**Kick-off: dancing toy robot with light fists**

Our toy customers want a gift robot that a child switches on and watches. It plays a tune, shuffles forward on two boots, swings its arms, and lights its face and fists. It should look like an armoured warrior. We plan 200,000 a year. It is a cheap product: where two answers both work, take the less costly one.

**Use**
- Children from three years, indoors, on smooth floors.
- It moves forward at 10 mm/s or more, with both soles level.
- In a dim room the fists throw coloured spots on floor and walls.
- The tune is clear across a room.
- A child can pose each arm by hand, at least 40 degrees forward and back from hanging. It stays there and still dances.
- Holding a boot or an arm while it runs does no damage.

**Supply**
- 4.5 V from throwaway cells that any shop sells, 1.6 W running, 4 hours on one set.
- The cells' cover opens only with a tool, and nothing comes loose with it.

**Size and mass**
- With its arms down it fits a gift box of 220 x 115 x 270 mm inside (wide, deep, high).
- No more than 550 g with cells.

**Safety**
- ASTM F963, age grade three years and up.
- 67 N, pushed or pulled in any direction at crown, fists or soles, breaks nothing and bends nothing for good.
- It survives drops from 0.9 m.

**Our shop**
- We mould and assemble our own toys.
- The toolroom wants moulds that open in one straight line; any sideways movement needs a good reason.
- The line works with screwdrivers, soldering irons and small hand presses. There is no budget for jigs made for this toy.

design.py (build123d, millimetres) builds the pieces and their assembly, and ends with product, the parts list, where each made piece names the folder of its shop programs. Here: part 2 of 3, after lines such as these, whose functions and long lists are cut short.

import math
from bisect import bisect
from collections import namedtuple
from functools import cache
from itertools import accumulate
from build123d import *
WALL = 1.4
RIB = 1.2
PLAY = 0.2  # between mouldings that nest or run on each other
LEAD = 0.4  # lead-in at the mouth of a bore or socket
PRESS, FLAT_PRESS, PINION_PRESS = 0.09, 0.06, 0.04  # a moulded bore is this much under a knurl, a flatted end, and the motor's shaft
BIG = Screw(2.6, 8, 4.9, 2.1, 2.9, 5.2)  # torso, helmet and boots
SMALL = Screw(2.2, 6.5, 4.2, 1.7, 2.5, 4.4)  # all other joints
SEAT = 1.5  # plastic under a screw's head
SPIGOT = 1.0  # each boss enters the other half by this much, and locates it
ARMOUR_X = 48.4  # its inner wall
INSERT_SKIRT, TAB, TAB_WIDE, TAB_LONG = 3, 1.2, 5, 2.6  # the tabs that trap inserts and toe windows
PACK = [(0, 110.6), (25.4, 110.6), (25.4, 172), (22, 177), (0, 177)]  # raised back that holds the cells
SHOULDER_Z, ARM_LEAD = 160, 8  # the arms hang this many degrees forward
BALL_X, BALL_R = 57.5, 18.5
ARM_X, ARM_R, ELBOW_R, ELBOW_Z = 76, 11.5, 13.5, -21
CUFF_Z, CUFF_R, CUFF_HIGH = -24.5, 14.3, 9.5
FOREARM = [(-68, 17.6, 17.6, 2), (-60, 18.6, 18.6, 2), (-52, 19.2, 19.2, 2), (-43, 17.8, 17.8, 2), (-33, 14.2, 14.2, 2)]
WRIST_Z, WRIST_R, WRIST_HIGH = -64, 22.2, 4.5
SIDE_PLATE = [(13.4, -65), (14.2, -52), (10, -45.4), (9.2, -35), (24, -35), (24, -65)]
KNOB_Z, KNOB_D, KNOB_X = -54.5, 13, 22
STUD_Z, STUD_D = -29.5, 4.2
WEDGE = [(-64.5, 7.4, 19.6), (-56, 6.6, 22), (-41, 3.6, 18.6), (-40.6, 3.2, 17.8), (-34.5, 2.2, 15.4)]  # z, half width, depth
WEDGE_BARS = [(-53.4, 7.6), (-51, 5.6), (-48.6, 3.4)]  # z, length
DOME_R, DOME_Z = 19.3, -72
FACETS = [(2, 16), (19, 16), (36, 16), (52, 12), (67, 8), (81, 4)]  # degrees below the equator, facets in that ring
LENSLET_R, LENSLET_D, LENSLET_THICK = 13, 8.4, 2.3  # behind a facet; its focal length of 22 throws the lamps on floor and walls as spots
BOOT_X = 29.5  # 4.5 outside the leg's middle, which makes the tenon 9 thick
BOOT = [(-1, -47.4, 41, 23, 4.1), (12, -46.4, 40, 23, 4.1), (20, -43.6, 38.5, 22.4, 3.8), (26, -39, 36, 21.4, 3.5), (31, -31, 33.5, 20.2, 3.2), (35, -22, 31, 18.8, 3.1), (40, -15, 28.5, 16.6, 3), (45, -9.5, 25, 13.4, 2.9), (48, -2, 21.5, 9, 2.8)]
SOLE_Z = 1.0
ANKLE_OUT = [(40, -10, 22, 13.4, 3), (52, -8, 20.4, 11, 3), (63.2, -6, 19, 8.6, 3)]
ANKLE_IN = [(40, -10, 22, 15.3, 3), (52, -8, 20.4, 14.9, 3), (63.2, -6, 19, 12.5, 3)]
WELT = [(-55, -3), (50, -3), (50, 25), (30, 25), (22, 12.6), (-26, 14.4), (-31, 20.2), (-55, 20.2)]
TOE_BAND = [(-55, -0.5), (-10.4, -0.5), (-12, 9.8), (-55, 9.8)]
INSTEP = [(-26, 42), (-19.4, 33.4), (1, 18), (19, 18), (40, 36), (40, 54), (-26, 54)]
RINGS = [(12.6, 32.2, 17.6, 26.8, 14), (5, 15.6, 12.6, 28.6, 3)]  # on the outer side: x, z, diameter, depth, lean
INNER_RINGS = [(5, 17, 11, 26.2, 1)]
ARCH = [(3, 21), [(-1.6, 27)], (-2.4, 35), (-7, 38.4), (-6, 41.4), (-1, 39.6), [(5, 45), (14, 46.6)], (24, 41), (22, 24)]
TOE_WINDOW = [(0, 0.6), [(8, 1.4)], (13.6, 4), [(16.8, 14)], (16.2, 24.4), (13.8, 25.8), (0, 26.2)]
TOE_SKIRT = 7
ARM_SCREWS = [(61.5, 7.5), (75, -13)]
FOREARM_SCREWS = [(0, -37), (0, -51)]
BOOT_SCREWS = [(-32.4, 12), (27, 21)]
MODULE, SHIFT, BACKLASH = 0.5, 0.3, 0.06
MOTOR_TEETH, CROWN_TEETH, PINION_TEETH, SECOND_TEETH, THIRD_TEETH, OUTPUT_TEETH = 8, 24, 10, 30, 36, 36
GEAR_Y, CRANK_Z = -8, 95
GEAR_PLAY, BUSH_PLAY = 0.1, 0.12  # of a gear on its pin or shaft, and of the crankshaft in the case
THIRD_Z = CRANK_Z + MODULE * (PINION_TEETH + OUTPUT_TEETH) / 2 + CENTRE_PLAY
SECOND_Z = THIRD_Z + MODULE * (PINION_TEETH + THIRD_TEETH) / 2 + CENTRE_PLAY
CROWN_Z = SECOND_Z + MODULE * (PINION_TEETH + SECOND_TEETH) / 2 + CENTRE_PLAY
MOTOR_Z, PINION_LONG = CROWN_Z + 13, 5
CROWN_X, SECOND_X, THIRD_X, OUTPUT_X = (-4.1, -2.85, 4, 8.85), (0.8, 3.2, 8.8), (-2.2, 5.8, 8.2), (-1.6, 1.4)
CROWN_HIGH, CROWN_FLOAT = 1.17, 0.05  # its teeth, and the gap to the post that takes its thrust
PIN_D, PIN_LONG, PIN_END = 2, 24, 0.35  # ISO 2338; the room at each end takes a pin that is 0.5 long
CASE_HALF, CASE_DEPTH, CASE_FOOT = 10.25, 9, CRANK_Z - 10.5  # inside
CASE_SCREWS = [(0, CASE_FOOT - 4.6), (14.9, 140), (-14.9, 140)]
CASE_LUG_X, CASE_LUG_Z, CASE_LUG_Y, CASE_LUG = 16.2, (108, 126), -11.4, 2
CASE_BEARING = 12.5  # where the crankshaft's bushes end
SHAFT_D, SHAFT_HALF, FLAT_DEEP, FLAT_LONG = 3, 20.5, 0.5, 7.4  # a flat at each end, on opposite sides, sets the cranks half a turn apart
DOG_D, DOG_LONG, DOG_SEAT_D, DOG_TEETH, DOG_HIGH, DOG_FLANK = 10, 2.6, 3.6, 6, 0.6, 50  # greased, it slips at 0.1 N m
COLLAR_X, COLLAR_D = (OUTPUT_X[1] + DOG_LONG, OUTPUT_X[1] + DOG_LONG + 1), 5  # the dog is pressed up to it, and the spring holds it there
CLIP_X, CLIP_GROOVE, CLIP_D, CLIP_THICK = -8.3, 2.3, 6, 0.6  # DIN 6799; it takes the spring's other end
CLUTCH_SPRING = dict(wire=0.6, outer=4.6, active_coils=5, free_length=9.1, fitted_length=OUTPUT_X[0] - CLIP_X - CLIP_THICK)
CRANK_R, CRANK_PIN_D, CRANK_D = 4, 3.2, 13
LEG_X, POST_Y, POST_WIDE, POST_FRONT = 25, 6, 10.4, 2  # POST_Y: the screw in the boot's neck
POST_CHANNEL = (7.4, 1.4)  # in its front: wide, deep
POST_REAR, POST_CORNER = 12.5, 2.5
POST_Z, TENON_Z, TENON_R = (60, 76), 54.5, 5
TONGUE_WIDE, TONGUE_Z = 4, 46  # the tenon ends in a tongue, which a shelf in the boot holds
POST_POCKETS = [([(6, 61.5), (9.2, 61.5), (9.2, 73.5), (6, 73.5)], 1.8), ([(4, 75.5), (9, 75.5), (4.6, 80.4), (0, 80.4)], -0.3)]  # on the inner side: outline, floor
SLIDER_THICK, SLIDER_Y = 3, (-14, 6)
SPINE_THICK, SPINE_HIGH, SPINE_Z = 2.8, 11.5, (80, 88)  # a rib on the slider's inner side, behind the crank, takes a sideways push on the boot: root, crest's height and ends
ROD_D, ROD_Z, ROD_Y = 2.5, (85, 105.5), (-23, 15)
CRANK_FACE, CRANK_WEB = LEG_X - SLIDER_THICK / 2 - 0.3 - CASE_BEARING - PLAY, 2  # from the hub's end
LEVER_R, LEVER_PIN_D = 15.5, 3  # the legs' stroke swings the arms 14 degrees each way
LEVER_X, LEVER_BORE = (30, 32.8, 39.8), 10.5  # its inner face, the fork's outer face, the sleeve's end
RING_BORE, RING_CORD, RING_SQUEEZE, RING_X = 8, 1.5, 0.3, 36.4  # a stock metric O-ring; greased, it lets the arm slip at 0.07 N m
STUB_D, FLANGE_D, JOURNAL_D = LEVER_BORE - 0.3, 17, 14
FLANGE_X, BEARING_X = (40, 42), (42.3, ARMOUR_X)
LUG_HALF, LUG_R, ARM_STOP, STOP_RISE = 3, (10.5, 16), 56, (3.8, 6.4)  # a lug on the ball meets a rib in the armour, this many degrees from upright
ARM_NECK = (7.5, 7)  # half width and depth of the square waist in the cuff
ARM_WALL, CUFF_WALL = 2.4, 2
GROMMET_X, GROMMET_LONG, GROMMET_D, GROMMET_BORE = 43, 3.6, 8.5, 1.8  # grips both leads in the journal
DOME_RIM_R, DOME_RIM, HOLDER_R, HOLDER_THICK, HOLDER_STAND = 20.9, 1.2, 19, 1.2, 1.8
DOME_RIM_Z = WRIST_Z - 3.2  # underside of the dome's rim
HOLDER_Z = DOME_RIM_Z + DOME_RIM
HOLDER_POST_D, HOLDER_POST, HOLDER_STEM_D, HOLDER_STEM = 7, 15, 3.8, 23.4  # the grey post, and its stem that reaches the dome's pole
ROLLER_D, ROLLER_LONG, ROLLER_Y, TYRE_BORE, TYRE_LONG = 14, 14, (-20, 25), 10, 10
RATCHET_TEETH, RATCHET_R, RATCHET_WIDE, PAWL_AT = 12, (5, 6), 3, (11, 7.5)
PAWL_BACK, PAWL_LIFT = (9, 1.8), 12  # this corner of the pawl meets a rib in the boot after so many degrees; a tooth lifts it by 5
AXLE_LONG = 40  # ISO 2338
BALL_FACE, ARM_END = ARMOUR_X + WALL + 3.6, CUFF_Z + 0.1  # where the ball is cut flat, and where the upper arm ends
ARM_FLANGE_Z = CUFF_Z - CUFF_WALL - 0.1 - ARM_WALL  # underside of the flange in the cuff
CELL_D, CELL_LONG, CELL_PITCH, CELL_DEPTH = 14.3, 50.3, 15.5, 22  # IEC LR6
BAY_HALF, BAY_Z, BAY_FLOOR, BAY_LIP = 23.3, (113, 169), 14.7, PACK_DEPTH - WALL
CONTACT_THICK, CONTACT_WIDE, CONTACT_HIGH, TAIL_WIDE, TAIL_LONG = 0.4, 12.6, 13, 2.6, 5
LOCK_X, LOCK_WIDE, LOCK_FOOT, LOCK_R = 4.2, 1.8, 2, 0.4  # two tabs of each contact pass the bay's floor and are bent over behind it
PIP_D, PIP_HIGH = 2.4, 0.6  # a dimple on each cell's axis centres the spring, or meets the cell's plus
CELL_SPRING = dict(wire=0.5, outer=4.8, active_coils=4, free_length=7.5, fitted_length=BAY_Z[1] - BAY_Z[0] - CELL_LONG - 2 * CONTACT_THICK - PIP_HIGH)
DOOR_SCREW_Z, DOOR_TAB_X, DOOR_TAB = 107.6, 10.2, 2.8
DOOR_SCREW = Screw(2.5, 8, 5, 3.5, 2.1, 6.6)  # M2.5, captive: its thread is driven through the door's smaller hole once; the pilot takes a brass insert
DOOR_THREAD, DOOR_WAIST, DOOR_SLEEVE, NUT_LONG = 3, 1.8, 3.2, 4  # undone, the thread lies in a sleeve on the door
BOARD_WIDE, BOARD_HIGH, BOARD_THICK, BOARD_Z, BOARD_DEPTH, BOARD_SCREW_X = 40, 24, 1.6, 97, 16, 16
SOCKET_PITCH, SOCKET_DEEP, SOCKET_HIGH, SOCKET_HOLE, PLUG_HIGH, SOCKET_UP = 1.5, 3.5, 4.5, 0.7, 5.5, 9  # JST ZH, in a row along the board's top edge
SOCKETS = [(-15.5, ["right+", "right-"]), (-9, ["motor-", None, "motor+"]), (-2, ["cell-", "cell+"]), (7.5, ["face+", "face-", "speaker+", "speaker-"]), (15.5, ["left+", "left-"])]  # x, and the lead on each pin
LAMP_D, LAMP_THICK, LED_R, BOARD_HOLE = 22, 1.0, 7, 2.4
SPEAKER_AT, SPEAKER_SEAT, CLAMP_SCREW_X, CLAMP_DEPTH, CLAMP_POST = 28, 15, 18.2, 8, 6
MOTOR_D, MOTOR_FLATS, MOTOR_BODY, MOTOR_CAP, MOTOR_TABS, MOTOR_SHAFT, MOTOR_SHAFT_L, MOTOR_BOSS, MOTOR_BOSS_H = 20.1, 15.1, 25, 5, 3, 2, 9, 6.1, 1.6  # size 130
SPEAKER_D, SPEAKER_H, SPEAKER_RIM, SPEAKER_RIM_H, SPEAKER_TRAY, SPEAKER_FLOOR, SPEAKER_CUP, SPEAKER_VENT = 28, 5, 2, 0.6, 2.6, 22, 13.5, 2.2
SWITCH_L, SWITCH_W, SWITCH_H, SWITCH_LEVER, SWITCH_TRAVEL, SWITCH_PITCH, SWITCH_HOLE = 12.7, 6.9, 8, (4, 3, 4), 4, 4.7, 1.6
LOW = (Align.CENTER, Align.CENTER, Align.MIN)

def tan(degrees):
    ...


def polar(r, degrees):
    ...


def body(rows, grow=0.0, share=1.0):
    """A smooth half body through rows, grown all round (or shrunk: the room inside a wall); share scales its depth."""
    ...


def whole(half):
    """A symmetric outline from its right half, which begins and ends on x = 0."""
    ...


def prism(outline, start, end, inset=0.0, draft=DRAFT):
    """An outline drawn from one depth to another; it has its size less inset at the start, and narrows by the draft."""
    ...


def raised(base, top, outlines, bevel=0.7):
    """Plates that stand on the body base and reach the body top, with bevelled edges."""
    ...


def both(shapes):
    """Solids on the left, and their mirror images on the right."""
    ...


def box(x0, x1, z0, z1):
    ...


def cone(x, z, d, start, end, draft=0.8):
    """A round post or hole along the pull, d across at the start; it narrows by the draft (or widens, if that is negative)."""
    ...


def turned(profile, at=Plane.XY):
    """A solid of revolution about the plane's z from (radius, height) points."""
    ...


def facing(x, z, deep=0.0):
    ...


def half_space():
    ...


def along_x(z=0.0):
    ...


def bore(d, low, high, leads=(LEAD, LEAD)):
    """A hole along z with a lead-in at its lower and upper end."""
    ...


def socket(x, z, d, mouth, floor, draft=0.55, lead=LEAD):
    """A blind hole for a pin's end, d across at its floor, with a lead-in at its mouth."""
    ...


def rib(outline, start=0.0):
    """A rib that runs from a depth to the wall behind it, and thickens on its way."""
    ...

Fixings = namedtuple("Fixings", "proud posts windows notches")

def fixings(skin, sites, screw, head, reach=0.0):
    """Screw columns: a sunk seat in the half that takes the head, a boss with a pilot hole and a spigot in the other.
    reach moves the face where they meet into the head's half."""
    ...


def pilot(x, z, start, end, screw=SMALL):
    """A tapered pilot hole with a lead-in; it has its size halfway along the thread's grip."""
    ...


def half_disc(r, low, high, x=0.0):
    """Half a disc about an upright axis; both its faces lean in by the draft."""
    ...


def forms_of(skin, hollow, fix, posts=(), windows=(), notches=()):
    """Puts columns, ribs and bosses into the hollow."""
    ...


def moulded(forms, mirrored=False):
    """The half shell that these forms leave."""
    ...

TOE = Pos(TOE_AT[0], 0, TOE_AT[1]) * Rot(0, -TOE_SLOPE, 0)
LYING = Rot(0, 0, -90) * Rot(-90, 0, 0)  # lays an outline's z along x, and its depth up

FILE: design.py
def make_speaker_clamp():
    """Two feet press the speaker's rim; the post carries the visor's lamp."""
    foot = SPEAKER_SEAT - SPEAKER_RIM_H - 0.5 - CLAMP_DEPTH
    with BuildPart() as clamp:
        with BuildSketch():
            SlotCenterToCenter(2 * CLAMP_SCREW_X, 7)
        extrude(amount=-WALL)
        with BuildSketch(Plane.XY.offset(-WALL)):
            with GridLocations(SPEAKER_D - 2.2, 0, 2, 1):
                Rectangle(1.5, 4.6)
        extrude(amount=WALL - foot, taper=1)
        Cone(SMALL.boss / 2 + 0.1, SMALL.boss / 2, CLAMP_POST, align=LOW)
        Hole(SMALL.pilot / 2)
        with GridLocations(2 * CLAMP_SCREW_X, 0, 2, 1):
            Hole(SMALL.clear / 2)
    return clamp.part


# ================================================================ arms
def arm_body(grow):
    """Ball and elbow of the left upper arm."""
    tube = Plane((ARM_X, 0, ELBOW_Z), x_dir=(0, 1, 0), z_dir=(0, 0, 1))
    with BuildPart() as part:
        add(Solid.make_sphere(BALL_R + grow, Plane((BALL_X, 0, 0), x_dir=(0, 1, 0), z_dir=(1, 0, 0))))
        add(Solid.revolve(Face(Wire.make_circle(ARM_R + grow, tube)), 100, Axis((ARM_X - ELBOW_R, 0, ELBOW_Z), (0, -1, 0))))
        add(Solid.make_cylinder(ARM_R + grow, 8, tube.offset(-8)))
        add(prism(box(BALL_FACE, 100, ARM_END, 30), 0, 25, -grow, 0.6), mode=Mode.INTERSECT)
    return part.part


@cache
def upper_arm_forms(front):
    (half, deep), under = ARM_NECK, ARM_FLANGE_Z + ARM_WALL
    stub, flange, journal, floor = STUB_D / 2, FLANGE_D / 2, JOURNAL_D / 2, LEVER_BORE / 2 - RING_CORD + RING_SQUEEZE
    groove = [(stub, RING_X - 1), (floor, RING_X - 0.9), (floor, RING_X + 0.9), (stub, RING_X + 1)]
    with BuildPart() as skin:
        add(turned([(0, LEVER_X[0] - 2.7), (stub - 0.6, LEVER_X[0] - 2.6), (stub, LEVER_X[0] - 2), *groove, (stub, FLANGE_X[0]), (flange, FLANGE_X[0] + 0.1), (flange, FLANGE_X[1] - 0.1), (journal, FLANGE_X[1]), (journal, BALL_FACE + 1), (0, BALL_FACE + 1)], along_x()))
        add(half_space(), mode=Mode.INTERSECT)
        add([arm_body(0), half_disc(ARM_R - 0.5, ARM_FLANGE_Z, under, ARM_X), prism(box(ARM_X - half, ARM_X + half, under - 0.6, ARM_END + 0.6), 0, deep, 0, 0.6)])
        add(prism(box(ARMOUR_X + WALL + 0.6, BALL_FACE + 1, *LUG_R), 0, LUG_HALF))
    narrow, wide, seat = floor - WALL, GROMMET_D / 2 - 0.1, GROMMET_X + GROMMET_LONG
    way = turned([(0, 20), (narrow, 20), (narrow, GROMMET_X - 0.2), (wide, GROMMET_X), (wide, seat), (narrow, seat + 0.2), (narrow, seat + WALL), (wide, seat + WALL + 0.2), (wide, BALL_FACE + 4), (0, BALL_FACE + 4)], along_x())
    notches = [way, prism(box(ARM_X - half, ARM_X + half, ARM_FLANGE_Z - 4, ARM_END + 6), -1, deep - ARM_WALL, ARM_WALL, 0.8)]
    return forms_of(skin.part, arm_body(-ARM_WALL), fixings(skin.part, ARM_SCREWS, SMALL, not front), [], [], notches)


def make_left_arm_front():
    return moulded(upper_arm_forms(True))


def make_left_arm_rear():
    return moulded(upper_arm_forms(False), True)


def make_right_arm_front():
    """Drawn as a left one that is turned half round when it is fitted."""
    return moulded(upper_arm_forms(True), True)


def make_right_arm_rear():
    return moulded(upper_arm_forms(False))


@cache
def forearm_forms(front):
    barrel, upright = body(FOREARM), Plane(x_dir=(0, 1, 0), z_dir=(0, 0, 1), origin=(0, 0, 0))
    top, low, knob = CUFF_Z - CUFF_HIGH, WRIST_Z - WRIST_HIGH, KNOB_D / 2
    face = lambda z: WEDGE[1][2] + (z - WEDGE[1][0]) * (WEDGE[2][2] - WEDGE[1][2]) / (WEDGE[2][0] - WEDGE[1][0])
    with BuildPart() as skin:
        add(turned([(0, CUFF_Z + 0.5), (CUFF_R - 1, CUFF_Z + 0.5), (CUFF_R, CUFF_Z - 0.6), (CUFF_R, top - 1), (0, top - 1)], upright))
        add(turned([(0, WRIST_Z + 2), (17, WRIST_Z + 2), (WRIST_R - 0.6, WRIST_Z), (WRIST_R, WRIST_Z - 0.6), (WRIST_R, low + 0.5), (WRIST_R - 1, low - 0.5), (0, low - 0.5)], upright))
        add(both([turned([(0, 12), (knob + 0.8, 12), (knob, KNOB_X - 1.6), (knob - 1.4, KNOB_X - 1), (knob - 1.8, KNOB_X - 0.2), (0, KNOB_X + 0.1)], along_x(KNOB_Z))]))
        add([Solid.make_sphere(STUD_D / 2 + 0.2, Plane((*polar(CUFF_R - 0.9, a), STUD_Z), x_dir=(0, 0, 1), z_dir=(*polar(1, a), 0))) for a in (0, 180, 270)])
        add(prism(box(-30, 30, low - 0.2, CUFF_Z), 0, 30, 0, 0.55), mode=Mode.INTERSECT)
        add(barrel)
        add(both(raised(barrel, body(FOREARM, 0.8), [SIDE_PLATE], 0.6)))
        if front:
            add(Solid.make_loft([Wire.make_polygon([(-w - 2.5, -9, z), (w + 2.5, -9, z), (w, -d, z), (-w, -d, z)]) for z, w, d in WEDGE], ruled=True))
            add([prism(box(-long / 2, long / 2, z - 0.6, z + 0.6), face(z) + 0.5, face(z) - 0.6, 0, -15) for z, long in WEDGE_BARS])
    groove, shelf = DOME_RIM_R + PLAY, HOLDER_Z + HOLDER_THICK + PLAY + 0.02
    with BuildPart() as hollow:
        add(both([turned([(0, 12), (knob - 1.4, 12), (knob - 2.4, KNOB_X - 2), (0, KNOB_X - 1.6)], along_x(KNOB_Z))]))
        add(half_space(), mode=Mode.INTERSECT)
        add([body(FOREARM, -WALL), half_disc(CUFF_R - WALL, top - 3, CUFF_Z - CUFF_WALL)])
        add([half_disc(HOLDER_R + PLAY, HOLDER_Z - 0.5, shelf), half_disc(groove, DOME_RIM_Z - PLAY, HOLDER_Z + PLAY + 0.05)])  # seats of the lamp holder and the dome's rim
        if front:
            add(prism(box(-4.4, 4.4, -61, -52), 10, 19.2))
    half, deep = ARM_NECK
    notches = [prism(box(-half - 0.1, half + 0.1, CUFF_Z - 3.5, CUFF_Z + 1), -1, deep + 0.1, 0, 0.6), half_disc(DOME_R + 0.6, low - 2, DOME_RIM_Z + 0.5)]
    keys = [] if front else [prism(box(-1, 1, DOME_RIM_Z - 0.6, HOLDER_Z + 0.5), DOME_R + 0.7, 22, 0, 0), prism(box(-1, 1, HOLDER_Z + 0.15, shelf + 1), HOLDER_R - 1.2, 22, 0, 0)]
    return forms_of(skin.part, hollow.part, fixings(skin.part, FOREARM_SCREWS, SMALL, not front), keys, [], notches)


def make_forearm_front():
    return moulded(forearm_forms(True))


def make_forearm_rear():
    return moulded(forearm_forms(False), True)


def lenslet():
    """A convex cap inside the dome's wall, on the z axis."""
    apex, edge = DOME_R - LENSLET_THICK, math.degrees(math.asin(LENSLET_D / 2 / LENSLET_R))
    with BuildPart() as cap:
        with BuildSketch(Plane.XZ):
            with BuildLine():
                arc = CenterArc((0, apex + LENSLET_R), LENSLET_R, -90, edge)
                Polyline(arc @ 1, (0, DOME_R - 0.5), arc @ 0)
            make_face()
        revolve(axis=Axis.Z)
    return cap.part


def make_dome():
    """Drawn about its centre. Each facet is a flat that touches the sphere, with a lens behind it in all but the first and last rings."""
    rim, cap = DOME_RIM_Z - DOME_Z, lenslet()
    rings = [[Vector(*polar(polar(1, lat)[0], 90 + (i + (k + 1) / 2) * 360 / count), -polar(1, lat)[1]) for i in range(count)] for k, (lat, count) in enumerate(FACETS)]
    with BuildPart() as dome:
        add(turned([(0, -DOME_R - 1), (DOME_R + 0.1, -DOME_R - 1), (DOME_R + 0.4, rim), (0, rim)]))
        for ways in rings:
            for way in ways:
                split(bisect_by=Plane(way * DOME_R, z_dir=way), keep=Keep.BOTTOM)
        with Locations((0, 0, rim)):
            Cylinder(DOME_RIM_R, DOME_RIM, align=LOW)
        with Locations((0, 0, -DOME_R - 0.8)):
            Cone(1.6, 2, 1.2, align=LOW)  # nub at the pole
        with BuildSketch(Plane.XZ):
            with BuildLine():
                r = DOME_R - 1.4
                arc = CenterArc((0, 0), r, -90, 88)
                Polyline(arc @ 1, (r + 0.2, rim + DOME_RIM), (0, rim + DOME_RIM), (0, -r))
            make_face()
        revolve(axis=Axis.Z, mode=Mode.SUBTRACT)
        for ways in rings[1:-1]:  # lenses at the equator would lock the core, so that ring is plain inside
            add([cap.moved(Plane((0, 0, 0), x_dir=way.cross(Vector(0, 0, 1)), z_dir=way).location) for way in ways])
        with Locations((0, DOME_R + 1.5, rim)):
            Box(2.3, 2, DOME_RIM, align=LOW, mode=Mode.SUBTRACT)  # keyway
    return dome.part

def make_lamp_holder():
    r, stem, top = HOLDER_POST_D / 2, HOLDER_STEM_D / 2, HOLDER_THICK + HOLDER_STAND
    with BuildPart() as holder:
        with BuildSketch():
            Circle(HOLDER_R)
            with PolarLocations(LED_R, 3, 90):
                Circle(2.4, mode=Mode.SUBTRACT)
            with Locations((0, HOLDER_R)):
                Rectangle(2.3, 2.7, mode=Mode.SUBTRACT)  # keyway
        extrude(amount=HOLDER_THICK)
        add(turned([(0, top), (SMALL.boss / 2, top), (SMALL.boss / 2, 0), (r, 0), (r - 0.2, 4 - HOLDER_POST), (stem, -HOLDER_POST), (stem - 0.2, -HOLDER_STEM), (0, -HOLDER_STEM)]))
        add(facing(0, 0).location.inverse() * pilot(0, 0, top, 3 - HOLDER_POST), mode=Mode.SUBTRACT)
    return holder.part


def make_lead_grommet():
    """The arm's halves squeeze it onto the lamp's two leads, so that no pull or twist reaches their solder."""
    with BuildPart() as grommet:
        Cone(GROMMET_D / 2, GROMMET_D / 2 - 0.05, GROMMET_LONG, align=LOW)
        add(bore(GROMMET_BORE, 0, GROMMET_LONG, (0, 2 * LEAD)), mode=Mode.SUBTRACT)
    return grommet.part


def make_arm_lever():
    """Its sleeve squeezes the O-ring on the arm's stub, and its fork takes the slider's pin. Drawn along z from its inner face."""
    inner, fork, end = LEVER_X
    r, slot = LEVER_BORE / 2, LEVER_PIN_D + 0.24
    with BuildPart() as lever:
        with BuildSketch():
            Circle(r + 1.8)
            Polygon((-5.5, 0), (-4, -LEVER_R - 4), (4, -LEVER_R - 4), (5.5, 0), align=None)
            with Locations((0, -LEVER_R - 2)):
                SlotCenterToCenter(7, slot, rotation=90, mode=Mode.SUBTRACT)
            with Locations((0, -LEVER_R - 4)):
                Rectangle(3.2, 3.2, rotation=45, mode=Mode.SUBTRACT)  # lead-in
        extrude(amount=fork - inner)
        Cone(r + 1.7, r + 1.6, end - inner, align=LOW)
        add(turned([(0, 0), (r - 0.06, 0), (r + 0.02, end - inner - 1), (r + 0.55, end - inner), (0, end - inner)]), mode=Mode.SUBTRACT)
    return lever.part


# ================================================================ boots
POST_IN = BOOT_X - LEG_X  # the post stands this far inside the boot's seam
TENON_REACH = 2 * POST_IN  # its tenon is clamped between the seam and a column of the inner half
AXLES = [(ROLLER_Y[0], ROLLER_D / 2), (ROLLER_Y[1], ROLLER_D / 2), (ROLLER_Y[0] + PAWL_AT[0], ROLLER_D / 2 + PAWL_AT[1])]
PAWL_TIP = Vector(-PAWL_BACK[0], PAWL_BACK[1]).rotate(Axis.Z, -PAWL_LIFT)
PAWL_STOP = (AXLES[2][0] + PAWL_TIP.X, AXLES[2][1] + PAWL_TIP.Y + (ROLLER_LONG / 2 - 3) * tan(0.55))  # underside of the rib


def post_prism(grow, low, high, lean=0.06):
    """The leg's post about its middle plane, with its outer flank toward -y; lean is its draft."""
    front, rear, half = POST_FRONT - grow, POST_REAR + grow, POST_WIDE / 2 + grow
    corners = [(front, 0), (front + lean, -half), (rear - POST_CORNER, -half), (rear - lean, POST_CORNER - half), (rear, 0), (rear - lean, half), (front + lean, half)]
    return Solid.extrude(Face(Wire.make_polygon([(x, y, low) for x, y in corners])), (0, 0, high - low))


def sole(grow):
    return prism(box(-60, 50, SOLE_Z, ANKLE_OUT[-1][0] - 0.2), -1, 35, -grow, 0.8)


def toe_prism(inset):
    """The toe window's outline, drawn square to its plane."""
    return LYING * prism(whole(TOE_WINDOW), -TOE_SKIRT, 6, inset - 0.1, 0.8)


@cache
def boot_forms(outer):
    boot, ankle = body(BOOT), ANKLE_OUT if outer else ANKLE_IN
    faces = [(Pos(x, -deep, z) * Rot(90 - lean, 0, 0), d / 2, tan(lean + 3)) for x, z, d, deep, lean in (RINGS if outer else INNER_RINGS)]
    with BuildPart() as skin:
        add(boot)
        add(raised(boot, body(BOOT, 1.1), [WELT], 0.8))
        add(body(BOOT, 2) & prism(TOE_BAND, -1, 35))
        add(raised(boot, body(BOOT, 0.8), [INSTEP], 0.6))
        if outer:
            add(raised(boot, body(BOOT, 1.9), [ARCH], 0.7))
        for face, r, flare in faces:
            add(face * turned([(0, -0.8), (r - 2.2, -0.8), (r - 1.7, 0), (r - 0.4, 0), (r - 0.4 + 1.8 * flare, -1.8), (r * 1.2, -1.9), (r * 1.2 + 8 * flare, -10), (0, -10)]))
        add(body(ankle))
        add(sole(0), mode=Mode.INTERSECT)
    with BuildPart() as hollow:
        add([body(BOOT[:-1], -WALL) & prism(box(-60, 50, -5, BOOT[-2][0] - WALL), -1, 35), body(ankle, -WALL)])
        add([face * turned([(0, -2.6), (r - 1.8, -2.6), (r - 1.8 + 10 * flare, -12.6), (0, -12.6)]) for face, r, flare in faces])
        add(sole(-WALL), mode=Mode.INTERSECT)
    ends = TOE_WINDOW[0][1] - 0.5 - RIB, TOE_WINDOW[-1][1] + 0.5
    posts = [cone(x, z, PIN_D + 2.8, ROLLER_LONG / 2 + 0.3, 30, -0.7) for x, z in AXLES]
    posts += [cone(POST_Y, TENON_Z, 7.6, 0, 16, -0.7)] if outer else []
    posts += [TOE * rib(box(x, x + RIB, -TOE_SKIRT - 1.5, 6)) for x in ends]
    posts += [rib(box(PAWL_STOP[0] - 2, PAWL_STOP[0] + 2, PAWL_STOP[1], PAWL_STOP[1] + RIB), 3), rib(box(-14, 26, TONGUE_Z, TONGUE_Z + WALL))]
    notches = [socket(x, z, PIN_D + 0.02, ROLLER_LONG / 2 + 0.3, AXLE_LONG / 2 + PIN_END) for x, z in AXLES]
    notches += [prism(box(y - 6.6, y + 6.6, -1, 4), -1, ROLLER_LONG / 2 + 0.3) for y in ROLLER_Y]
    notches += [TOE * toe_prism(-0.15), TOE * prism(box(ends[0] - 1.2, ends[1] + 2.5, -TOE_SKIRT - 0.1, TAB - TOE_SKIRT + 0.1), -1, TAB_WIDE / 2 + PLAY)]
    if outer:
        notches += [post_prism(0.1, 60, 66, 0).moved(Pos(0, POST_IN, 0))]
    else:
        notches += [prism(box(POST_FRONT - 0.1, POST_REAR + 0.1, 60, 66), -1, POST_WIDE / 2 + 0.1 + POST_IN, 0, 0)]
        notches += [prism(box(POST_Y - TONGUE_WIDE / 2, POST_Y + TONGUE_WIDE / 2, TONGUE_Z - 1, TONGUE_Z + 3), TENON_REACH + 0.05, -1, -0.04, -1.5)]
    fix = [fixings(skin.part, sites, BIG, not outer, reach) for sites, reach in ((BOOT_SCREWS, 0), ([(POST_Y, TENON_Z)], TENON_REACH))]
    return forms_of(skin.part, hollow.part, Fixings(*(a + b for a, b in zip(*fix))), posts, [], notches)


def make_left_boot_outer():
    return moulded(boot_forms(True))


def make_left_boot_inner():
    return moulded(boot_forms(False), True)


def make_right_boot_outer():
    return moulded(boot_forms(True), True)


def make_right_boot_inner():
    return moulded(boot_forms(False))


def make_toe_window():
    """Drawn in its own plane."""
    def toe(grow):
        half = TOE.inverse() * body(BOOT, grow)
        return half.fuse(half.mirror(Plane.XZ))

    with BuildPart() as window:
        add(toe(0.4) & toe_prism(0))
        with Locations((TOE_WINDOW[0][1] + (1 - TAB_LONG) / 2, 0, -TOE_SKIRT), (TOE_WINDOW[-1][1] + (TAB_LONG - 1) / 2, 0, -TOE_SKIRT)):
            Box(TAB_LONG + 1, TAB_WIDE, TAB, align=LOW)
        add(toe(-1) & toe_prism(1.3), mode=Mode.SUBTRACT)
    return window.part


def cored(outer, inner, low, high):
    """Ring pockets from both ends of a roller, which leave a web in the middle."""
    mid = (low + high) / 2
    return [turned([(inner, end), (outer, end), (outer - 0.1, mid + way * 0.8), (inner + 0.1, mid + way * 0.8)]) for end, way in ((low, -1), (high, 1))]


def make_ratchet_roller():
    half, (root, tip), pitch = ROLLER_LONG / 2, RATCHET_R, 360 / RATCHET_TEETH
    with BuildPart() as roller:
        with BuildSketch(Plane.XY.offset(half - RATCHET_WIDE)):
            Polygon(*[polar(r, k * pitch + lag) for k in range(RATCHET_TEETH) for r, lag in ((root + 0.1, 0), (tip, 0), (tip, 3))], align=None)
        extrude(amount=RATCHET_WIDE)
        add(turned([(0, -half), (TYRE_BORE / 2 - 0.5, -half), (TYRE_BORE / 2 - 0.1, 0.4 - half), (TYRE_BORE / 2, half - RATCHET_WIDE), (0, half - RATCHET_WIDE)]))
        add([*cored(3.7, 2.2, -half, half), bore(PIN_D + PLAY, -half, half, (0.3, 0.3))], mode=Mode.SUBTRACT)
    return roller.part


def make_tyre():
    with BuildPart() as tyre:
        Cylinder(ROLLER_D / 2, TYRE_LONG, align=LOW)
        fillet(tyre.edges().filter_by(GeomType.CIRCLE), 0.6)
        Cone(TYRE_BORE / 2 - 0.25, TYRE_BORE / 2 - 0.15, TYRE_LONG, align=LOW, mode=Mode.SUBTRACT)
    return tyre.part


def make_heel_roller():
    half, r = ROLLER_LONG / 2, ROLLER_D / 2
    with BuildPart() as roller:
        add(turned([(0, -half), (r - 0.5, -half), (r - 0.1, 0.4 - half), (r, 0), (r - 0.1, half - 0.4), (r - 0.5, half), (0, half)]))
        add([*cored(r - WALL, 2.4, -half, half), bore(PIN_D + PLAY, -half, half, (0.3, 0.3))], mode=Mode.SUBTRACT)
    return roller.part


def make_pawl():
    """Drawn about its pivot; its weight keeps its nose in the ratchet, and the rib above keeps it from falling over."""
    half, (x, y) = ROLLER_LONG / 2, PAWL_AT
    nose = RATCHET_R[0] + 0.13 - y
    with BuildPart() as pawl:
        with BuildSketch(Plane.XY.offset(half - RATCHET_WIDE + 0.3)):
            Polygon((0.1 - x, nose), (0.7 - x, nose + 0.12), (4 - x, nose + 1.6), (0, -1.4), (0, PAWL_BACK[1]), (-PAWL_BACK[0], PAWL_BACK[1]), (0.2 - x, 0.4), align=None)
        extrude(amount=RATCHET_WIDE - 0.3)
        add(turned([(0, -half), (2.3, -half), (2.45, half - RATCHET_WIDE + 0.3), (2.45, half), (0, half)]))
        add(bore(PIN_D + PLAY, -half, half), mode=Mode.SUBTRACT)
    return pawl.part


# ================================================================ drive
LEVER_PIN = (-LEVER_R * math.sin(math.radians(ARM_LEAD)), SHOULDER_Z - LEVER_R * math.cos(math.radians(ARM_LEAD)))


def slider_side_cuts(way):
    """What the slide from the front (-1) or rear (1) forms: half of each rod bore, and from the front the post's channel."""
    mid, half, r = sum(SLIDER_Y) / 2, (SLIDER_Y[1] - SLIDER_Y[0]) / 2, (ROD_D + PLAY) / 2
    pin = [(0, 0), (r, 0), (r, half - LEAD), (r + LEAD, half), (r + LEAD, half + 1), (0, half + 1)]
    bores = [turned(pin, Plane((mid, 0, z), x_dir=(0, 1, 0), z_dir=(way, 0, 0))) for z in ROD_Z]
    wide, deep = POST_CHANNEL
    return bores + ([Solid.make_box(2 * deep, wide, 8, Plane((POST_FRONT - deep, -wide / 2, POST_Z[0] + 2)))] if way < 0 else [])


def leg_slider(left):
    """Drawn like a boot, about its middle plane. The left one has its outer flank and the pin for the arm's lever toward -y."""
    (front, rear), (pin_y, pin_z), half, bush = SLIDER_Y, LEVER_PIN, SLIDER_THICK / 2, ROD_D / 2 + 1.5
    stem, top, tongue = LEVER_X[0] - 0.4 - LEG_X, POST_Z[1], TONGUE_WIDE / 2
    haunch = [(POST_FRONT + 0.1, top - 3), (POST_REAR - 0.1, top - 3), (POST_REAR - 0.1, top), (rear - 0.1, ROD_Z[0] - 3), (rear - 0.1, ROD_Z[0] - 2), (-6, ROD_Z[0] - 2)]
    with BuildPart() as slider:
        with BuildSketch(Plane.XZ):
            Polygon((rear, top - 5), (rear, ROD_Z[1] + 3), (pin_y + 3, pin_z), (pin_y - 3, pin_z), (front + 6, ROD_Z[1] + 8), (front, ROD_Z[1] + 2), (front, ROD_Z[0] - 3), (POST_FRONT + 1, top - 5), align=None)
            with Locations((pin_y, pin_z)):
                Circle(3)
            with Locations((GEAR_Y, CRANK_Z)):
                SlotCenterToCenter(2 * CRANK_R + 1, CRANK_PIN_D + 0.25, rotation=90, mode=Mode.SUBTRACT)
        extrude(amount=half, both=True)
        with BuildSketch(Plane.XZ):  # tenon and tongue
            with Locations((POST_Y, TENON_Z)):
                Circle(TENON_R)
            Polygon((POST_Y - tongue, TONGUE_Z - 1), (POST_Y + tongue, TONGUE_Z - 1), (POST_Y + tongue, TONGUE_Z + 2), (POST_Y + 4, TENON_Z - 2), (POST_REAR - 0.3, POST_Z[0] - 2), (POST_REAR - 0.3, POST_Z[0] + 1),
                    (POST_FRONT + 0.2, POST_Z[0] + 1), (POST_FRONT + 0.2, TENON_Z - 2), (POST_Y - tongue, TONGUE_Z + 2), align=None)
            with Locations((POST_Y, TENON_Z)):
                Circle(BIG.boss / 2 + 0.08, mode=Mode.SUBTRACT)
        extrude(amount=POST_IN, both=True, taper=0.7)
        add([post_prism(0, *POST_Z), prism(haunch, 0, 0.1 - POST_WIDE / 2, 0, 0.6), prism(haunch, 0, bush - 0.15, 0, 0.6)])
        add([Solid.make_cylinder(bush, rear - front, Plane((front, 0, z), x_dir=(0, 1, 0), z_dir=(1, 0, 0))) for z in ROD_Z])
        add(turned([(0, 0), (2.2, 0), (2.1, stem), (LEVER_PIN_D / 2, stem), (LEVER_PIN_D / 2 - 0.07, stem + 4), (1, stem + 4.4), (0, stem + 4.4)], facing(pin_y, pin_z)))
        add([prism(outline, floor, -POST_WIDE, 0, -0.6) for outline, floor in POST_POCKETS], mode=Mode.SUBTRACT)
        with BuildSketch(Plane.YZ.offset(rear)):  # spine, from the post to the upper bush
            Polygon((0, top - 4), (POST_WIDE / 2 - 1, top - 4), *((SPINE_HIGH, z) for z in SPINE_Z), (bush - 0.5, ROD_Z[1] + 1), (0, ROD_Z[1] + 1), align=None)
        spine = extrude(amount=SPINE_THICK + 1, dir=(-1, 0, 0), mode=Mode.PRIVATE)
        add(spine & prism(box(rear - 0.1 - SPINE_THICK, rear - 0.1, POST_Z[0], pin_z), 0, -SPINE_HIGH - 1, 0, 0.6))  # with draft on its flanks
        add(prism(box(POST_Y - 0.1, POST_Y + 0.1, POST_Z[0] + 2, top - 2), POST_WIDE / 2 - 0.25, POST_WIDE / 2 + 0.5, 0, -45), mode=Mode.SUBTRACT)  # the line down its flank
        add(slider_side_cuts(-1) + slider_side_cuts(1), mode=Mode.SUBTRACT)
        if not left:
            mirror(about=Plane.XZ, mode=Mode.REPLACE)
    return slider.part


def make_left_slider():
    return leg_slider(True)


def make_right_slider():
    return leg_slider(False)


@cache
def gearbox_forms(left):
    """Drawn like a boot: x runs fore and aft from the shafts, depth runs outward."""
    top, deep = MOTOR_Z + MOTOR_BODY + PLAY, CASE_DEPTH
    inside = whole([(0, CASE_FOOT), (4.4, CASE_FOOT), (CASE_HALF, CASE_FOOT + 6), (CASE_HALF, top), (0, top)])
    lobe = SPIGOT + SEAT
    with BuildPart() as skin:
        add(prism(inside, 0, deep + WALL, -WALL - 0.1, 0.6))
        add([cone(x, z, 7.6, 0, lobe, 1) for x, z in CASE_SCREWS])
        add([cone(0, CRANK_Z, SHAFT_D + 3, deep, CASE_BEARING, 1), *(cone(0, z, 5.4, deep, PIN_LONG / 2 + PIN_END + RIB, 1) for z in (THIRD_Z, SECOND_Z, CROWN_Z))])
        if not left:
            add([cone(x, z, SMALL.boss, 0, end) for x, z in CASE_SCREWS for end in (-SPIGOT, 7)])
        for z in CASE_LUG_Z:  # forked lugs for the screws into the chest
            x = CASE_LUG_Y if left else -CASE_LUG_Y - CASE_LUG
            with BuildSketch(Plane.YZ.offset(x - 1), mode=Mode.PRIVATE) as fork:
                with Locations((-CASE_LUG_X - 2, z)):
                    SlotCenterToCenter(4, SMALL.clear)
            add(prism(box(x, x + CASE_LUG, z - 3.7, z + 3.7), deep + 0.4, CASE_LUG_X + 2.6, -0.04, 0.55) - Solid.extrude(fork.face().moved(Plane.YZ.offset(x - 1).location), (CASE_LUG + 2, 0, 0)))
    ends = [min(x[-1] + PLAY, deep) if left else gap - x[0] for x, gap in ((THIRD_X, PLAY), (SECOND_X, PLAY), (CROWN_X, CROWN_FLOAT))]
    shafts = list(zip((THIRD_Z, SECOND_Z, CROWN_Z), ends))
    posts = [cone(0, z, 4.4, end, deep + 1, -0.7) for z, end in shafts if end < deep]
    posts += [prism(box(-12, 12, MOTOR_Z - MOTOR_BOSS_H, MOTOR_Z), -1, deep + 1, 0.09, -0.55)]
    posts += [prism(box(-12, 12, z, z + RIB), MOTOR_FLATS / 2 + 0.05, deep + 1, 0, 0) for z in (MOTOR_Z + 4, MOTOR_Z + 16)]
    notches = [socket(0, z, PIN_D + 0.02, end, PIN_LONG / 2 + PIN_END, lead=0.3) for z, end in shafts]
    notches += [socket(0, CRANK_Z, SHAFT_D + BUSH_PLAY, deep, CASE_BEARING + 1, 0, 0.3), prism(box(-8, 8, top - 1, top + 3), -1, 3.6)]
    notches += [Solid.make_cylinder(MOTOR_BOSS / 2 + 0.05, 4, Plane((0, 0, MOTOR_Z - 3), x_dir=(0, 1, 0), z_dir=(0, 0, 1)))]
    proud = [cone(0, z, 4.4, end, 0, -0.7) for z, end in shafts if end < 0]
    notches += fixings(skin.part, CASE_SCREWS, SMALL, True).notches if left else [pilot(x, z, -SPIGOT, 5.8) for x, z in CASE_SCREWS]
    return forms_of(skin.part, prism(inside, 0, deep, -0.1, 0.6), Fixings(proud, [], [], []), posts, [], notches)


def make_gearbox_left():
    return moulded(gearbox_forms(True))


def make_gearbox_right():
    return moulded(gearbox_forms(False))


def spur(teeth, shift, phase=0.0):
    """Involute teeth of 20 degrees, as arcs; phase in pitches."""
    pitch = MODULE * teeth / 2
    base, root, tip = pitch * math.cos(math.radians(20)), pitch + MODULE * (shift - 1.25), pitch + MODULE * min(1 + shift, 1.2)
    involute = lambda r: math.sqrt(max((r / base) ** 2 - 1, 0)) - math.acos(min(base / r, 1))
    half = lambda r: math.degrees((MODULE * (math.pi / 2 + 2 * shift * tan(20)) - BACKLASH) / (2 * pitch) + involute(pitch) - involute(r))
    start, step, edges = max(root, base), 360 / teeth, []
    for k in range(teeth):
        mid = (k + phase) * step
        for way in (-1, 1):
            edges.append(Edge.make_three_point_arc(*[polar(r, mid + way * half(r)) for r in (start, (2 * start + tip) / 3, tip)]))
            if root < start:
                edges.append(Edge.make_line(polar(root, mid + way * half(start)), polar(start, mid + way * half(start))))
        edges.append(Edge.make_line(polar(tip, mid - half(tip)), polar(tip, mid + half(tip))))
        edges.append(Edge.make_line(polar(root, mid + half(start)), polar(root, mid + step - half(start))))
    return Face(Wire(edges))


def teeth_between(teeth, low, high):
    """A pinion has a tooth on +x; a wheel has a gap on -x."""
    outline = spur(teeth, SHIFT) if teeth <= PINION_TEETH else spur(teeth, -SHIFT, 0.5)
    return Solid.extrude(outline.moved(Pos(0, 0, low)), (0, 0, high - low))


def make_motor_pinion():
    """Pressed on against a flat anvil, until it is flush with the shaft's end."""
    with BuildPart() as pinion:
        extrude(spur(MOTOR_TEETH, 0.45), PINION_LONG, dir=(0, 0, 1))
        add(bore(MOTOR_SHAFT - PINION_PRESS, 0, PINION_LONG, (0, 0.3)), mode=Mode.SUBTRACT)
    return pinion.part


def make_crown_gear():
    (back, top, end, hub), r = CROWN_X, MODULE * CROWN_TEETH / 2
    with BuildPart() as gear:
        with Locations((0, 0, back)):
            Cylinder(r + 1, top - back, align=LOW)
        with BuildSketch(Plane.YZ.offset(r - 0.2), mode=Mode.PRIVATE) as flank:
            Polygon((-0.53, top), (0.53, top), (0.11, top + CROWN_HIGH), (-0.11, top + CROWN_HIGH), align=None)
        tooth = extrude(flank.sketch, 1.1, dir=(1, 0, 0), mode=Mode.PRIVATE)
        with PolarLocations(0, CROWN_TEETH, 180 / CROWN_TEETH):
            add(tooth)
        add(teeth_between(PINION_TEETH, top, end))
        with Locations((0, 0, end)):
            Cone(1.98, 1.92, hub - end, align=LOW)
        add(bore(PIN_D + GEAR_PLAY, back, hub, (0.3, 0)), mode=Mode.SUBTRACT)
    return gear.part


def make_second_gear():
    back, top, end = SECOND_X
    with BuildPart() as gear:
        add([teeth_between(SECOND_TEETH, back, top), teeth_between(PINION_TEETH, top, end)])
        add(bore(PIN_D + GEAR_PLAY, back, end, (0.3, 0)), mode=Mode.SUBTRACT)
    return gear.part


def make_third_gear():
    back, top, end = THIRD_X
    with BuildPart() as gear:
        add([teeth_between(PINION_TEETH, back, back + PINION_LONG), teeth_between(THIRD_TEETH, top, end)])
        with Locations((0, 0, back + PINION_LONG)):
            Cone(3.2, 3.3, top - back - PINION_LONG, align=LOW)
        add(bore(PIN_D + GEAR_PLAY, back, end, (0.3, 0.3)), mode=Mode.SUBTRACT)
    return gear.part


def dog_teeth(grow):
    """The clutch's ridges, which point down from z = 0."""
    half = DOG_HIGH / tan(DOG_FLANK) + 0.25
    flank = Face(Wire.make_polygon([(2.4 - grow, y, z) for y, z in ((-half, 0), (half, 0), (0.25, -DOG_HIGH), (-0.25, -DOG_HIGH))]))
    return [Solid.extrude(flank, (DOG_D / 2 - 2.6 + 2 * grow, 0, 0)).rotate(Axis.Z, 360 * k / DOG_TEETH) for k in range(DOG_TEETH)]


def make_output_gear():
    with BuildPart() as gear:
        add(teeth_between(OUTPUT_TEETH, OUTPUT_X[0] - OUTPUT_X[1], 0))
        add(dog_teeth(PLAY), mode=Mode.SUBTRACT)
        add(bore(SHAFT_D + GEAR_PLAY, OUTPUT_X[0] - OUTPUT_X[1], 0, (0, 0.3)), mode=Mode.SUBTRACT)
    return gear.part


def make_clutch_dog():
    with BuildPart() as dog:
        Cylinder(DOG_D / 2, WALL, align=LOW)
        Cone(3.4, 3.3, DOG_LONG, align=LOW)
        add(dog_teeth(0))
        add(bore(DOG_SEAT_D - PRESS, 0, DOG_LONG, (0, 0.3)), mode=Mode.SUBTRACT)
    return dog.part


def make_crank():
    """Drawn along z from the end of its hub. Pressed down to the floor of its bore, it leaves the shaft its end play."""
    face, web, floor = CRANK_FACE, CRANK_FACE - CRANK_WEB, SHAFT_HALF - CASE_BEARING - PLAY
    pin, tip, flat = CRANK_PIN_D / 2, SLIDER_THICK + 0.3, (SHAFT_D - FLAT_PRESS) / 2 - FLAT_DEEP
    with BuildPart() as crank:
        add(turned([(0, 0), (3, 0), (3.15, web), (CRANK_D / 2, web), (CRANK_D / 2, face), (0, face)]))
        add(turned([(0, 0), (pin, 0), (pin - 0.04, tip - 0.3), (pin - 0.34, tip), (0, tip)], Plane((-CRANK_R, 0, face))))
        add(bore(SHAFT_D - FLAT_PRESS, 0, floor, (LEAD, 0)), mode=Mode.SUBTRACT)
        with BuildSketch(Plane.XZ):  # the bore's flat, with its own lead-in
            start = floor - FLAT_LONG + PLAY
            Polygon((flat + 0.7, start), (flat + 0.7, floor), (flat, floor), (flat, start + 0.7), align=None)
        extrude(amount=SHAFT_D / 2, both=True)
    return crank.part


def rod_profile(d, low, high, steps=()):
    return [(0, low), (d / 2 - 0.3, low), (d / 2, low + 0.3), *steps, (d / 2, high - 0.3), (d / 2 - 0.3, high), (0, high)]


DOG_SEAT_X = OUTPUT_X[1] + 0.4
CRANKSHAFT_PROFILE = rod_profile(SHAFT_D, -SHAFT_HALF, SHAFT_HALF, [
    (SHAFT_D / 2, DOG_SEAT_X - 0.35), (DOG_SEAT_D / 2, DOG_SEAT_X), (DOG_SEAT_D / 2, COLLAR_X[0]), (COLLAR_D / 2, COLLAR_X[0]), (COLLAR_D / 2, COLLAR_X[1]), (SHAFT_D / 2, COLLAR_X[1])])
GROOVE_X = (CLIP_X, CLIP_X + CLIP_THICK + 0.1)
GUIDE_ROD_PROFILE = rod_profile(ROD_D, *ROD_Y)


def make_crankshaft():
    """The clutch dog's seat is wider than all that the dog passes. It is knurled, and drawn smooth"""
    with BuildPart() as shaft:
        add(turned(CRANKSHAFT_PROFILE))
        add(turned([(CLIP_GROOVE / 2, GROOVE_X[0]), (SHAFT_D, GROOVE_X[0]), (SHAFT_D, GROOVE_X[1]), (CLIP_GROOVE / 2, GROOVE_X[1])]), mode=Mode.SUBTRACT)
        with Locations(*[(way * SHAFT_D / 2, 0, way * SHAFT_HALF) for way in (1, -1)]):
            Box(2 * FLAT_DEEP, SHAFT_D, 2 * FLAT_LONG, mode=Mode.SUBTRACT)
    return shaft.part


def make_guide_rod():
    with BuildPart() as rod:
        add(turned(GUIDE_ROD_PROFILE))
    return rod.part


def coil(spring):
    """A coil spring as the tube that it fills when fitted"""
    with BuildPart() as tube:
        Cylinder(spring["outer"] / 2, spring["fitted_length"], align=LOW)
        Hole(spring["outer"] / 2 - spring["wire"])
    return tube.part


def make_clutch_spring():
    return coil(CLUTCH_SPRING)


# ================================================================ electrics
def make_cell_spring():
    return coil(CELL_SPRING)


LOCK_DROP = WALL + 0.05 - LOCK_R  # a tab runs straight this far before it bends
LOCK_LONG = LOCK_DROP + math.pi / 2 * (LOCK_R + CONTACT_THICK / 2) + LOCK_FOOT
TAIL_HOLE = (1.1, 1.4 - TAIL_LONG)


def contact_outline(bridge):
    """(x, y, corner radius) of the blank, from the bay's floor up; two tabs pass the floor, and on a single contact a tail for its lead."""
    half = (CONTACT_WIDE + CELL_PITCH * bridge) / 2
    tab = lambda x, wide, long: [(x - wide / 2, 0, 0.2), (x - wide / 2, -long, 0.4), (x + wide / 2, -long, 0.4), (x + wide / 2, 0, 0.2)]
    tail = [] if bridge else tab(0, TAIL_WIDE, TAIL_LONG)
    return [(-half, 0, 0.4), *tab(-LOCK_X, LOCK_WIDE, LOCK_LONG), *tail, *tab(LOCK_X, LOCK_WIDE, LOCK_LONG), (half, 0, 0.4), (half, CONTACT_HIGH, 1.5), (-half, CONTACT_HIGH, 1.5)]


def contact_pips(bridge):
    return [(x, CELL_DEPTH - BAY_FLOOR) for x in ((-CELL_PITCH / 2, CELL_PITCH / 2) if bridge else (0,))]


def contact(bridge, fitted=True):
    """As stamped, or with its tabs bent over behind the bay's floor."""
    corners = contact_outline(bridge)
    with BuildPart() as plate:
        with BuildSketch() as blank:
            Polygon(*[(x, y) for x, y, _ in corners], align=None)
            for x, y, r in corners:
                fillet(blank.vertices().sort_by_distance((x, y))[0], r)
            if not bridge:
                with Locations((0, TAIL_HOLE[1])):
                    Circle(TAIL_HOLE[0] / 2, mode=Mode.SUBTRACT)
        extrude(amount=CONTACT_THICK)
        for z, mode in ((CONTACT_THICK, Mode.ADD), (0, Mode.SUBTRACT)):
            with Locations(*[(x, y, z) for x, y in contact_pips(bridge)]):
                Cone(PIP_D / 2 + PIP_HIGH, PIP_D / 2, PIP_HIGH, align=LOW, mode=mode)
        for x in (-LOCK_X, LOCK_X) if fitted else ():
            with Locations((x, -LOCK_DROP, 0)):
                Box(LOCK_WIDE + 0.2, LOCK_LONG, 1, align=(Align.CENTER, Align.MAX, Align.CENTER), mode=Mode.SUBTRACT)
            with BuildSketch(Plane.YZ.offset(x)):
                with Locations((-LOCK_DROP, CONTACT_THICK + LOCK_R)):
                    Circle(LOCK_R + CONTACT_THICK)
                    Circle(LOCK_R, mode=Mode.SUBTRACT)
                    Rectangle(2, 2, align=Align.MAX, mode=Mode.INTERSECT)
                with Locations((-LOCK_DROP - LOCK_R, CONTACT_THICK + LOCK_R)):
                    Rectangle(CONTACT_THICK, LOCK_FOOT, align=(Align.MAX, Align.MIN))
            extrude(amount=LOCK_WIDE / 2, both=True)
    return plate.part


def make_single_contact():
    return contact(False)


def make_bridge_contact():
    return contact(True)


def make_battery_door():
    """Drawn on its inner face, with y up the back."""
    half, low, high = PACK[1][0], PACK[0][1], BAY_Z[1]
    with BuildPart() as door:
        with BuildSketch():
            with Locations((0, (low + high) / 2)):
                RectangleRounded(2 * half, high - low, 1)
            with Locations((0, DOOR_SCREW_Z + 2)):
                SlotCenterToCenter(4, 6, rotation=90)
        extrude(amount=WALL)
        chamfer(door.faces().sort_by(Axis.Z)[-1].edges(), 0.4)
        with BuildSketch(Plane.XY.offset(WALL)):  # grip bars
            with Locations((0, low + 9)), GridLocations(0, 3, 1, 3):
                SlotOverall(16, 1.4)
        extrude(amount=0.4)
        with BuildSketch():
            with Locations((0, high + 0.3)), GridLocations(2 * DOOR_TAB_X, 0, 2, 1):
                Rectangle(DOOR_TAB, 4.4)
            with Locations((0, (low + high) / 2)), GridLocations(2 * BAY_HALF - 1.4, 0, 2, 1):
                Rectangle(1.2, 36)
        extrude(amount=-1.4)
        with Locations((0, DOOR_SCREW_Z, -DOOR_SLEEVE)):
            Cone(2.7, 2.8, DOOR_SLEEVE, align=LOW)
            Cone(DOOR_SCREW.d / 2 + 0.25, DOOR_SCREW.d / 2 + 0.2, DOOR_SLEEVE, align=LOW, mode=Mode.SUBTRACT)
            Hole(DOOR_SCREW.clear / 2)
    return door.part

def pin_row(ways):
    return [(k - (ways - 1) / 2) * SOCKET_PITCH for k in range(ways)]


WIRE_PINS = {name: x + pin for x, names in SOCKETS for name, pin in zip(names, pin_row(len(names))) if name}  # x of each lead's pin


def make_main_board():
    with BuildPart() as board:
        with BuildSketch():
            Rectangle(BOARD_WIDE, BOARD_HIGH)
            with GridLocations(2 * BOARD_SCREW_X, 0, 2, 1):
                Circle(BOARD_HOLE / 2, mode=Mode.SUBTRACT)
            with GridLocations(SWITCH_PITCH, 0, 3, 1):
                Circle(SWITCH_HOLE / 2, mode=Mode.SUBTRACT)
            with Locations(*[(-x - pin, SOCKET_UP) for x, names in SOCKETS for pin in pin_row(len(names))]):
                Circle(SOCKET_HOLE / 2, mode=Mode.SUBTRACT)
        extrude(amount=BOARD_THICK)
    return board.part


def make_lamp_board():
    with BuildPart() as board:
        Cylinder(LAMP_D / 2, LAMP_THICK, align=LOW)
        Hole(BOARD_HOLE / 2)
    return board.part


# ================================================================ bought parts
def make_screw(screw):
    r, head = screw.d / 2, screw.head / 2
    with BuildPart() as part:
        add(turned([(0, -screw.length), (0.2 * r, -screw.length), (r, 1.6 * r - screw.length), (r, 0), (head, 0), (head, 0.96 * r), (0.67 * head, 1.66 * r), (0, 1.66 * r)]))
        with Locations((0, 0, 1.66 * r)):
            for turn in (0, 90):
                Box(head * 1.1, 0.5, 1.8, rotation=(0, 0, turn), mode=Mode.SUBTRACT)
    return part.part


def make_door_screw():
    """Pan head; the shank is waisted between head and thread."""
    r, head, long, waist = DOOR_SCREW.d / 2, DOOR_SCREW.head / 2, DOOR_SCREW.length, DOOR_WAIST / 2
    with BuildPart() as part:
        add(turned([(0, -long), (r - 0.3, -long), (r, 0.3 - long), (r, DOOR_THREAD - long), (waist, DOOR_THREAD - long), (waist, 0), (head, 0), (head, 0.9), (0.6 * head, 2.1), (0, 2.1)]))
        with Locations((0, 0, 2.1)):
            for turn in (0, 90):
                Box(head * 1.1, 0.5, 2.4, rotation=(0, 0, turn), mode=Mode.SUBTRACT)
    return part.part


def make_door_nut():
    with BuildPart() as nut:
        Cylinder(DOOR_SCREW.pilot / 2, NUT_LONG, align=(Align.CENTER, Align.CENTER, Align.MAX))
        Hole(DOOR_SCREW.d / 2)
    return nut.part


def make_clutch_clip():
    with BuildPart() as clip:
        with BuildSketch():
            Circle(CLIP_D / 2)
            Circle(CLIP_GROOVE / 2, mode=Mode.SUBTRACT)
            Polygon((0, -0.97), (CLIP_D / 2, -1.1), (CLIP_D / 2, 1.1), (0, 0.97), align=None, mode=Mode.SUBTRACT)
        extrude(amount=CLIP_THICK)
    return clip.part


def plug_section(ways, grow):
    """The plug's nose, with the ridge that keys it."""
    with BuildSketch() as nose:
        Rectangle((ways + 1) * SOCKET_PITCH - 1 + grow, SOCKET_DEEP - 1 + grow)
        Rectangle(1 + grow, SOCKET_DEEP / 2, align=(Align.CENTER, Align.MIN))
    return nose.sketch


def make_socket(ways):
    mouth = plug_section(ways, 0)
    with BuildPart() as header:
        Box((ways + 1) * SOCKET_PITCH, SOCKET_DEEP, SOCKET_HIGH, align=LOW)
        extrude(mouth.moved(Pos(0, 0, 1)), SOCKET_HIGH, mode=Mode.SUBTRACT)
        with Locations(*[(x, 0, 0.3) for x in pin_row(ways)]):
            Cylinder(0.25, 6.4)
    return header.part


def make_plug(ways):
    nose = plug_section(ways, 0.02)
    with BuildPart() as plug:
        extrude(nose.moved(Pos(0, 0, 1)), SOCKET_HIGH - 1)
        with Locations((0, 0, SOCKET_HIGH)):
            Box((ways + 1) * SOCKET_PITCH, SOCKET_DEEP, PLUG_HIGH - SOCKET_HIGH, align=LOW)
        with Locations(*[(x, 0, 0) for x in pin_row(ways)]):
            Cylinder(0.25, SOCKET_HIGH - 0.5, align=LOW, mode=Mode.SUBTRACT)
    return plug.part


def make_pin(long):
    with BuildPart() as pin:
        Cylinder(PIN_D / 2, long, align=LOW)
        chamfer(pin.edges().filter_by(GeomType.CIRCLE), 0.2)
    return pin.part


def make_o_ring():
    with BuildPart() as o_ring:
        Torus((RING_BORE + RING_CORD) / 2, RING_CORD / 2)
    return o_ring.part


def make_cell():
    r = CELL_D / 2
    with BuildPart() as cell:
        add(turned([(0, 0), (r - 0.4, 0), (r, 0.5), (r, CELL_LONG - 1.7), (r - 0.4, CELL_LONG - 1.2), (2.55, CELL_LONG - 1.2), (2.55, CELL_LONG), (0, CELL_LONG)]))
    return cell.part


def make_motor():
    top = Align.CENTER, Align.CENTER, Align.MAX
    with BuildPart() as motor:
        for less, start, long in ((0, 0, MOTOR_BODY - MOTOR_CAP), (1, MOTOR_CAP - MOTOR_BODY, MOTOR_CAP)):
            with BuildSketch(Plane.XY.offset(start)):
                Circle((MOTOR_D - less) / 2)
                Rectangle(MOTOR_D, MOTOR_FLATS - less, mode=Mode.INTERSECT)
            extrude(amount=-long)
        fillet(motor.faces().sort_by(Axis.Z)[-1].edges(), 0.9)
        Cylinder(MOTOR_BOSS / 2, MOTOR_BOSS_H, align=LOW)
        Cylinder(MOTOR_SHAFT / 2 + 0.02, 2 * MOTOR_BOSS_H + 2, mode=Mode.SUBTRACT)
        with Locations((0, 0, -MOTOR_BODY)):
            Cylinder(MOTOR_BOSS / 2, MOTOR_TABS / 2, align=top)
            with GridLocations(0.66 * MOTOR_D, 0, 2, 1):
                Box(0.4, 2, MOTOR_TABS, align=top)
    return motor.part


def make_motor_shaft():
    """Its end is knurled for the pinion, and drawn smooth at the knurl's mean diameter"""
    with BuildPart() as shaft:
        with Locations((0, 0, -MOTOR_BOSS_H - 0.9)):
            Cylinder(MOTOR_SHAFT / 2, MOTOR_SHAFT_L + MOTOR_BOSS_H + 0.9, align=LOW)
        chamfer(shaft.edges().group_by(Axis.Z)[-1], 0.2)
    return shaft.part


def make_speaker_basket():
    a, b, g = SPEAKER_D / 2 - SPEAKER_RIM - 0.8, SPEAKER_FLOOR / 2, -SPEAKER_RIM_H
    with BuildPart() as basket:
        with BuildSketch(Plane.XZ):  # 0.5 mm sheet, pressed to a tray with a flat rim
            with BuildLine():
                Polyline((0, -SPEAKER_TRAY), (b, -SPEAKER_TRAY), (a, g), (SPEAKER_D / 2, g), (SPEAKER_D / 2, g - 0.5), (a + 0.5, g - 0.5), (b + 0.4, -SPEAKER_TRAY - 0.5), (0, -SPEAKER_TRAY - 0.5), close=True)
            make_face()
        revolve(axis=Axis.Z)
        with PolarLocations((SPEAKER_CUP + SPEAKER_FLOOR) / 4, 6):
            Cylinder(SPEAKER_VENT / 2, 100, mode=Mode.SUBTRACT)
        with Locations((0, 0, -SPEAKER_H)):
            Cylinder(SPEAKER_CUP / 2, SPEAKER_H - SPEAKER_TRAY, align=LOW)  # the magnet in its cup
        fillet(basket.edges().group_by(Axis.Z)[0], 0.5)
    return basket.part


def make_speaker_cone():
    a, g, c = SPEAKER_D / 2 - SPEAKER_RIM, -SPEAKER_RIM_H, SPEAKER_CUP * 0.36
    roll, low = 0.07 * SPEAKER_D, -SPEAKER_TRAY + 0.6
    with BuildPart() as cone:
        with BuildSketch(Plane.XZ):  # rim, roll, cone and dome: one curve drawn twice, 0.25 mm apart
            with BuildLine():
                for up in (0, 0.25):
                    Line((a - 0.02, g + up), (a - 0.8, g + up))
                    ThreePointArc((a - 0.8, g + up), (a - 0.8 - roll / 2, g + up + 0.1 * roll), (a - 0.8 - roll, g + up))
                    Line((a - 0.8 - roll, g + up), (c, low + up))
                    ThreePointArc((c, low + up), (c / 2, low + up + 0.19 * c), (0, low + up + 0.25 * c))
                Line((a - 0.02, g), (a - 0.02, g + 0.25))
                Line((0, low + 0.25 * c), (0, low + 0.25 * c + 0.25))
            make_face()
        revolve(axis=Axis.Z)
    return cone.part


def make_speaker_gasket():
    with BuildPart() as gasket:
        Cylinder(SPEAKER_D / 2, SPEAKER_RIM_H, align=(Align.CENTER, Align.CENTER, Align.MAX))
        Cylinder(SPEAKER_D / 2 - SPEAKER_RIM, SPEAKER_RIM_H, align=(Align.CENTER, Align.CENTER, Align.MAX), mode=Mode.SUBTRACT)
    return gasket.part


def make_speaker_terminals():
    wide = (SPEAKER_FLOOR - SPEAKER_CUP) / 2 - 0.6
    with BuildPart() as terminals:
        with Locations((0, -(SPEAKER_FLOOR + SPEAKER_CUP) / 4, -SPEAKER_TRAY - 0.5)):
            Box(SPEAKER_CUP * 0.38, wide, 0.6, align=(Align.CENTER, Align.CENTER, Align.MAX))
        with Locations((-SPEAKER_CUP * 0.1, -(SPEAKER_FLOOR + SPEAKER_CUP) / 4, -SPEAKER_TRAY - 1.1), (SPEAKER_CUP * 0.1, -(SPEAKER_FLOOR + SPEAKER_CUP) / 4, -SPEAKER_TRAY - 1.1)):
            Cylinder(min(wide, SPEAKER_CUP * 0.2) * 0.4, 0.2, align=(Align.CENTER, Align.CENTER, Align.MAX))  # solder
    return terminals.part
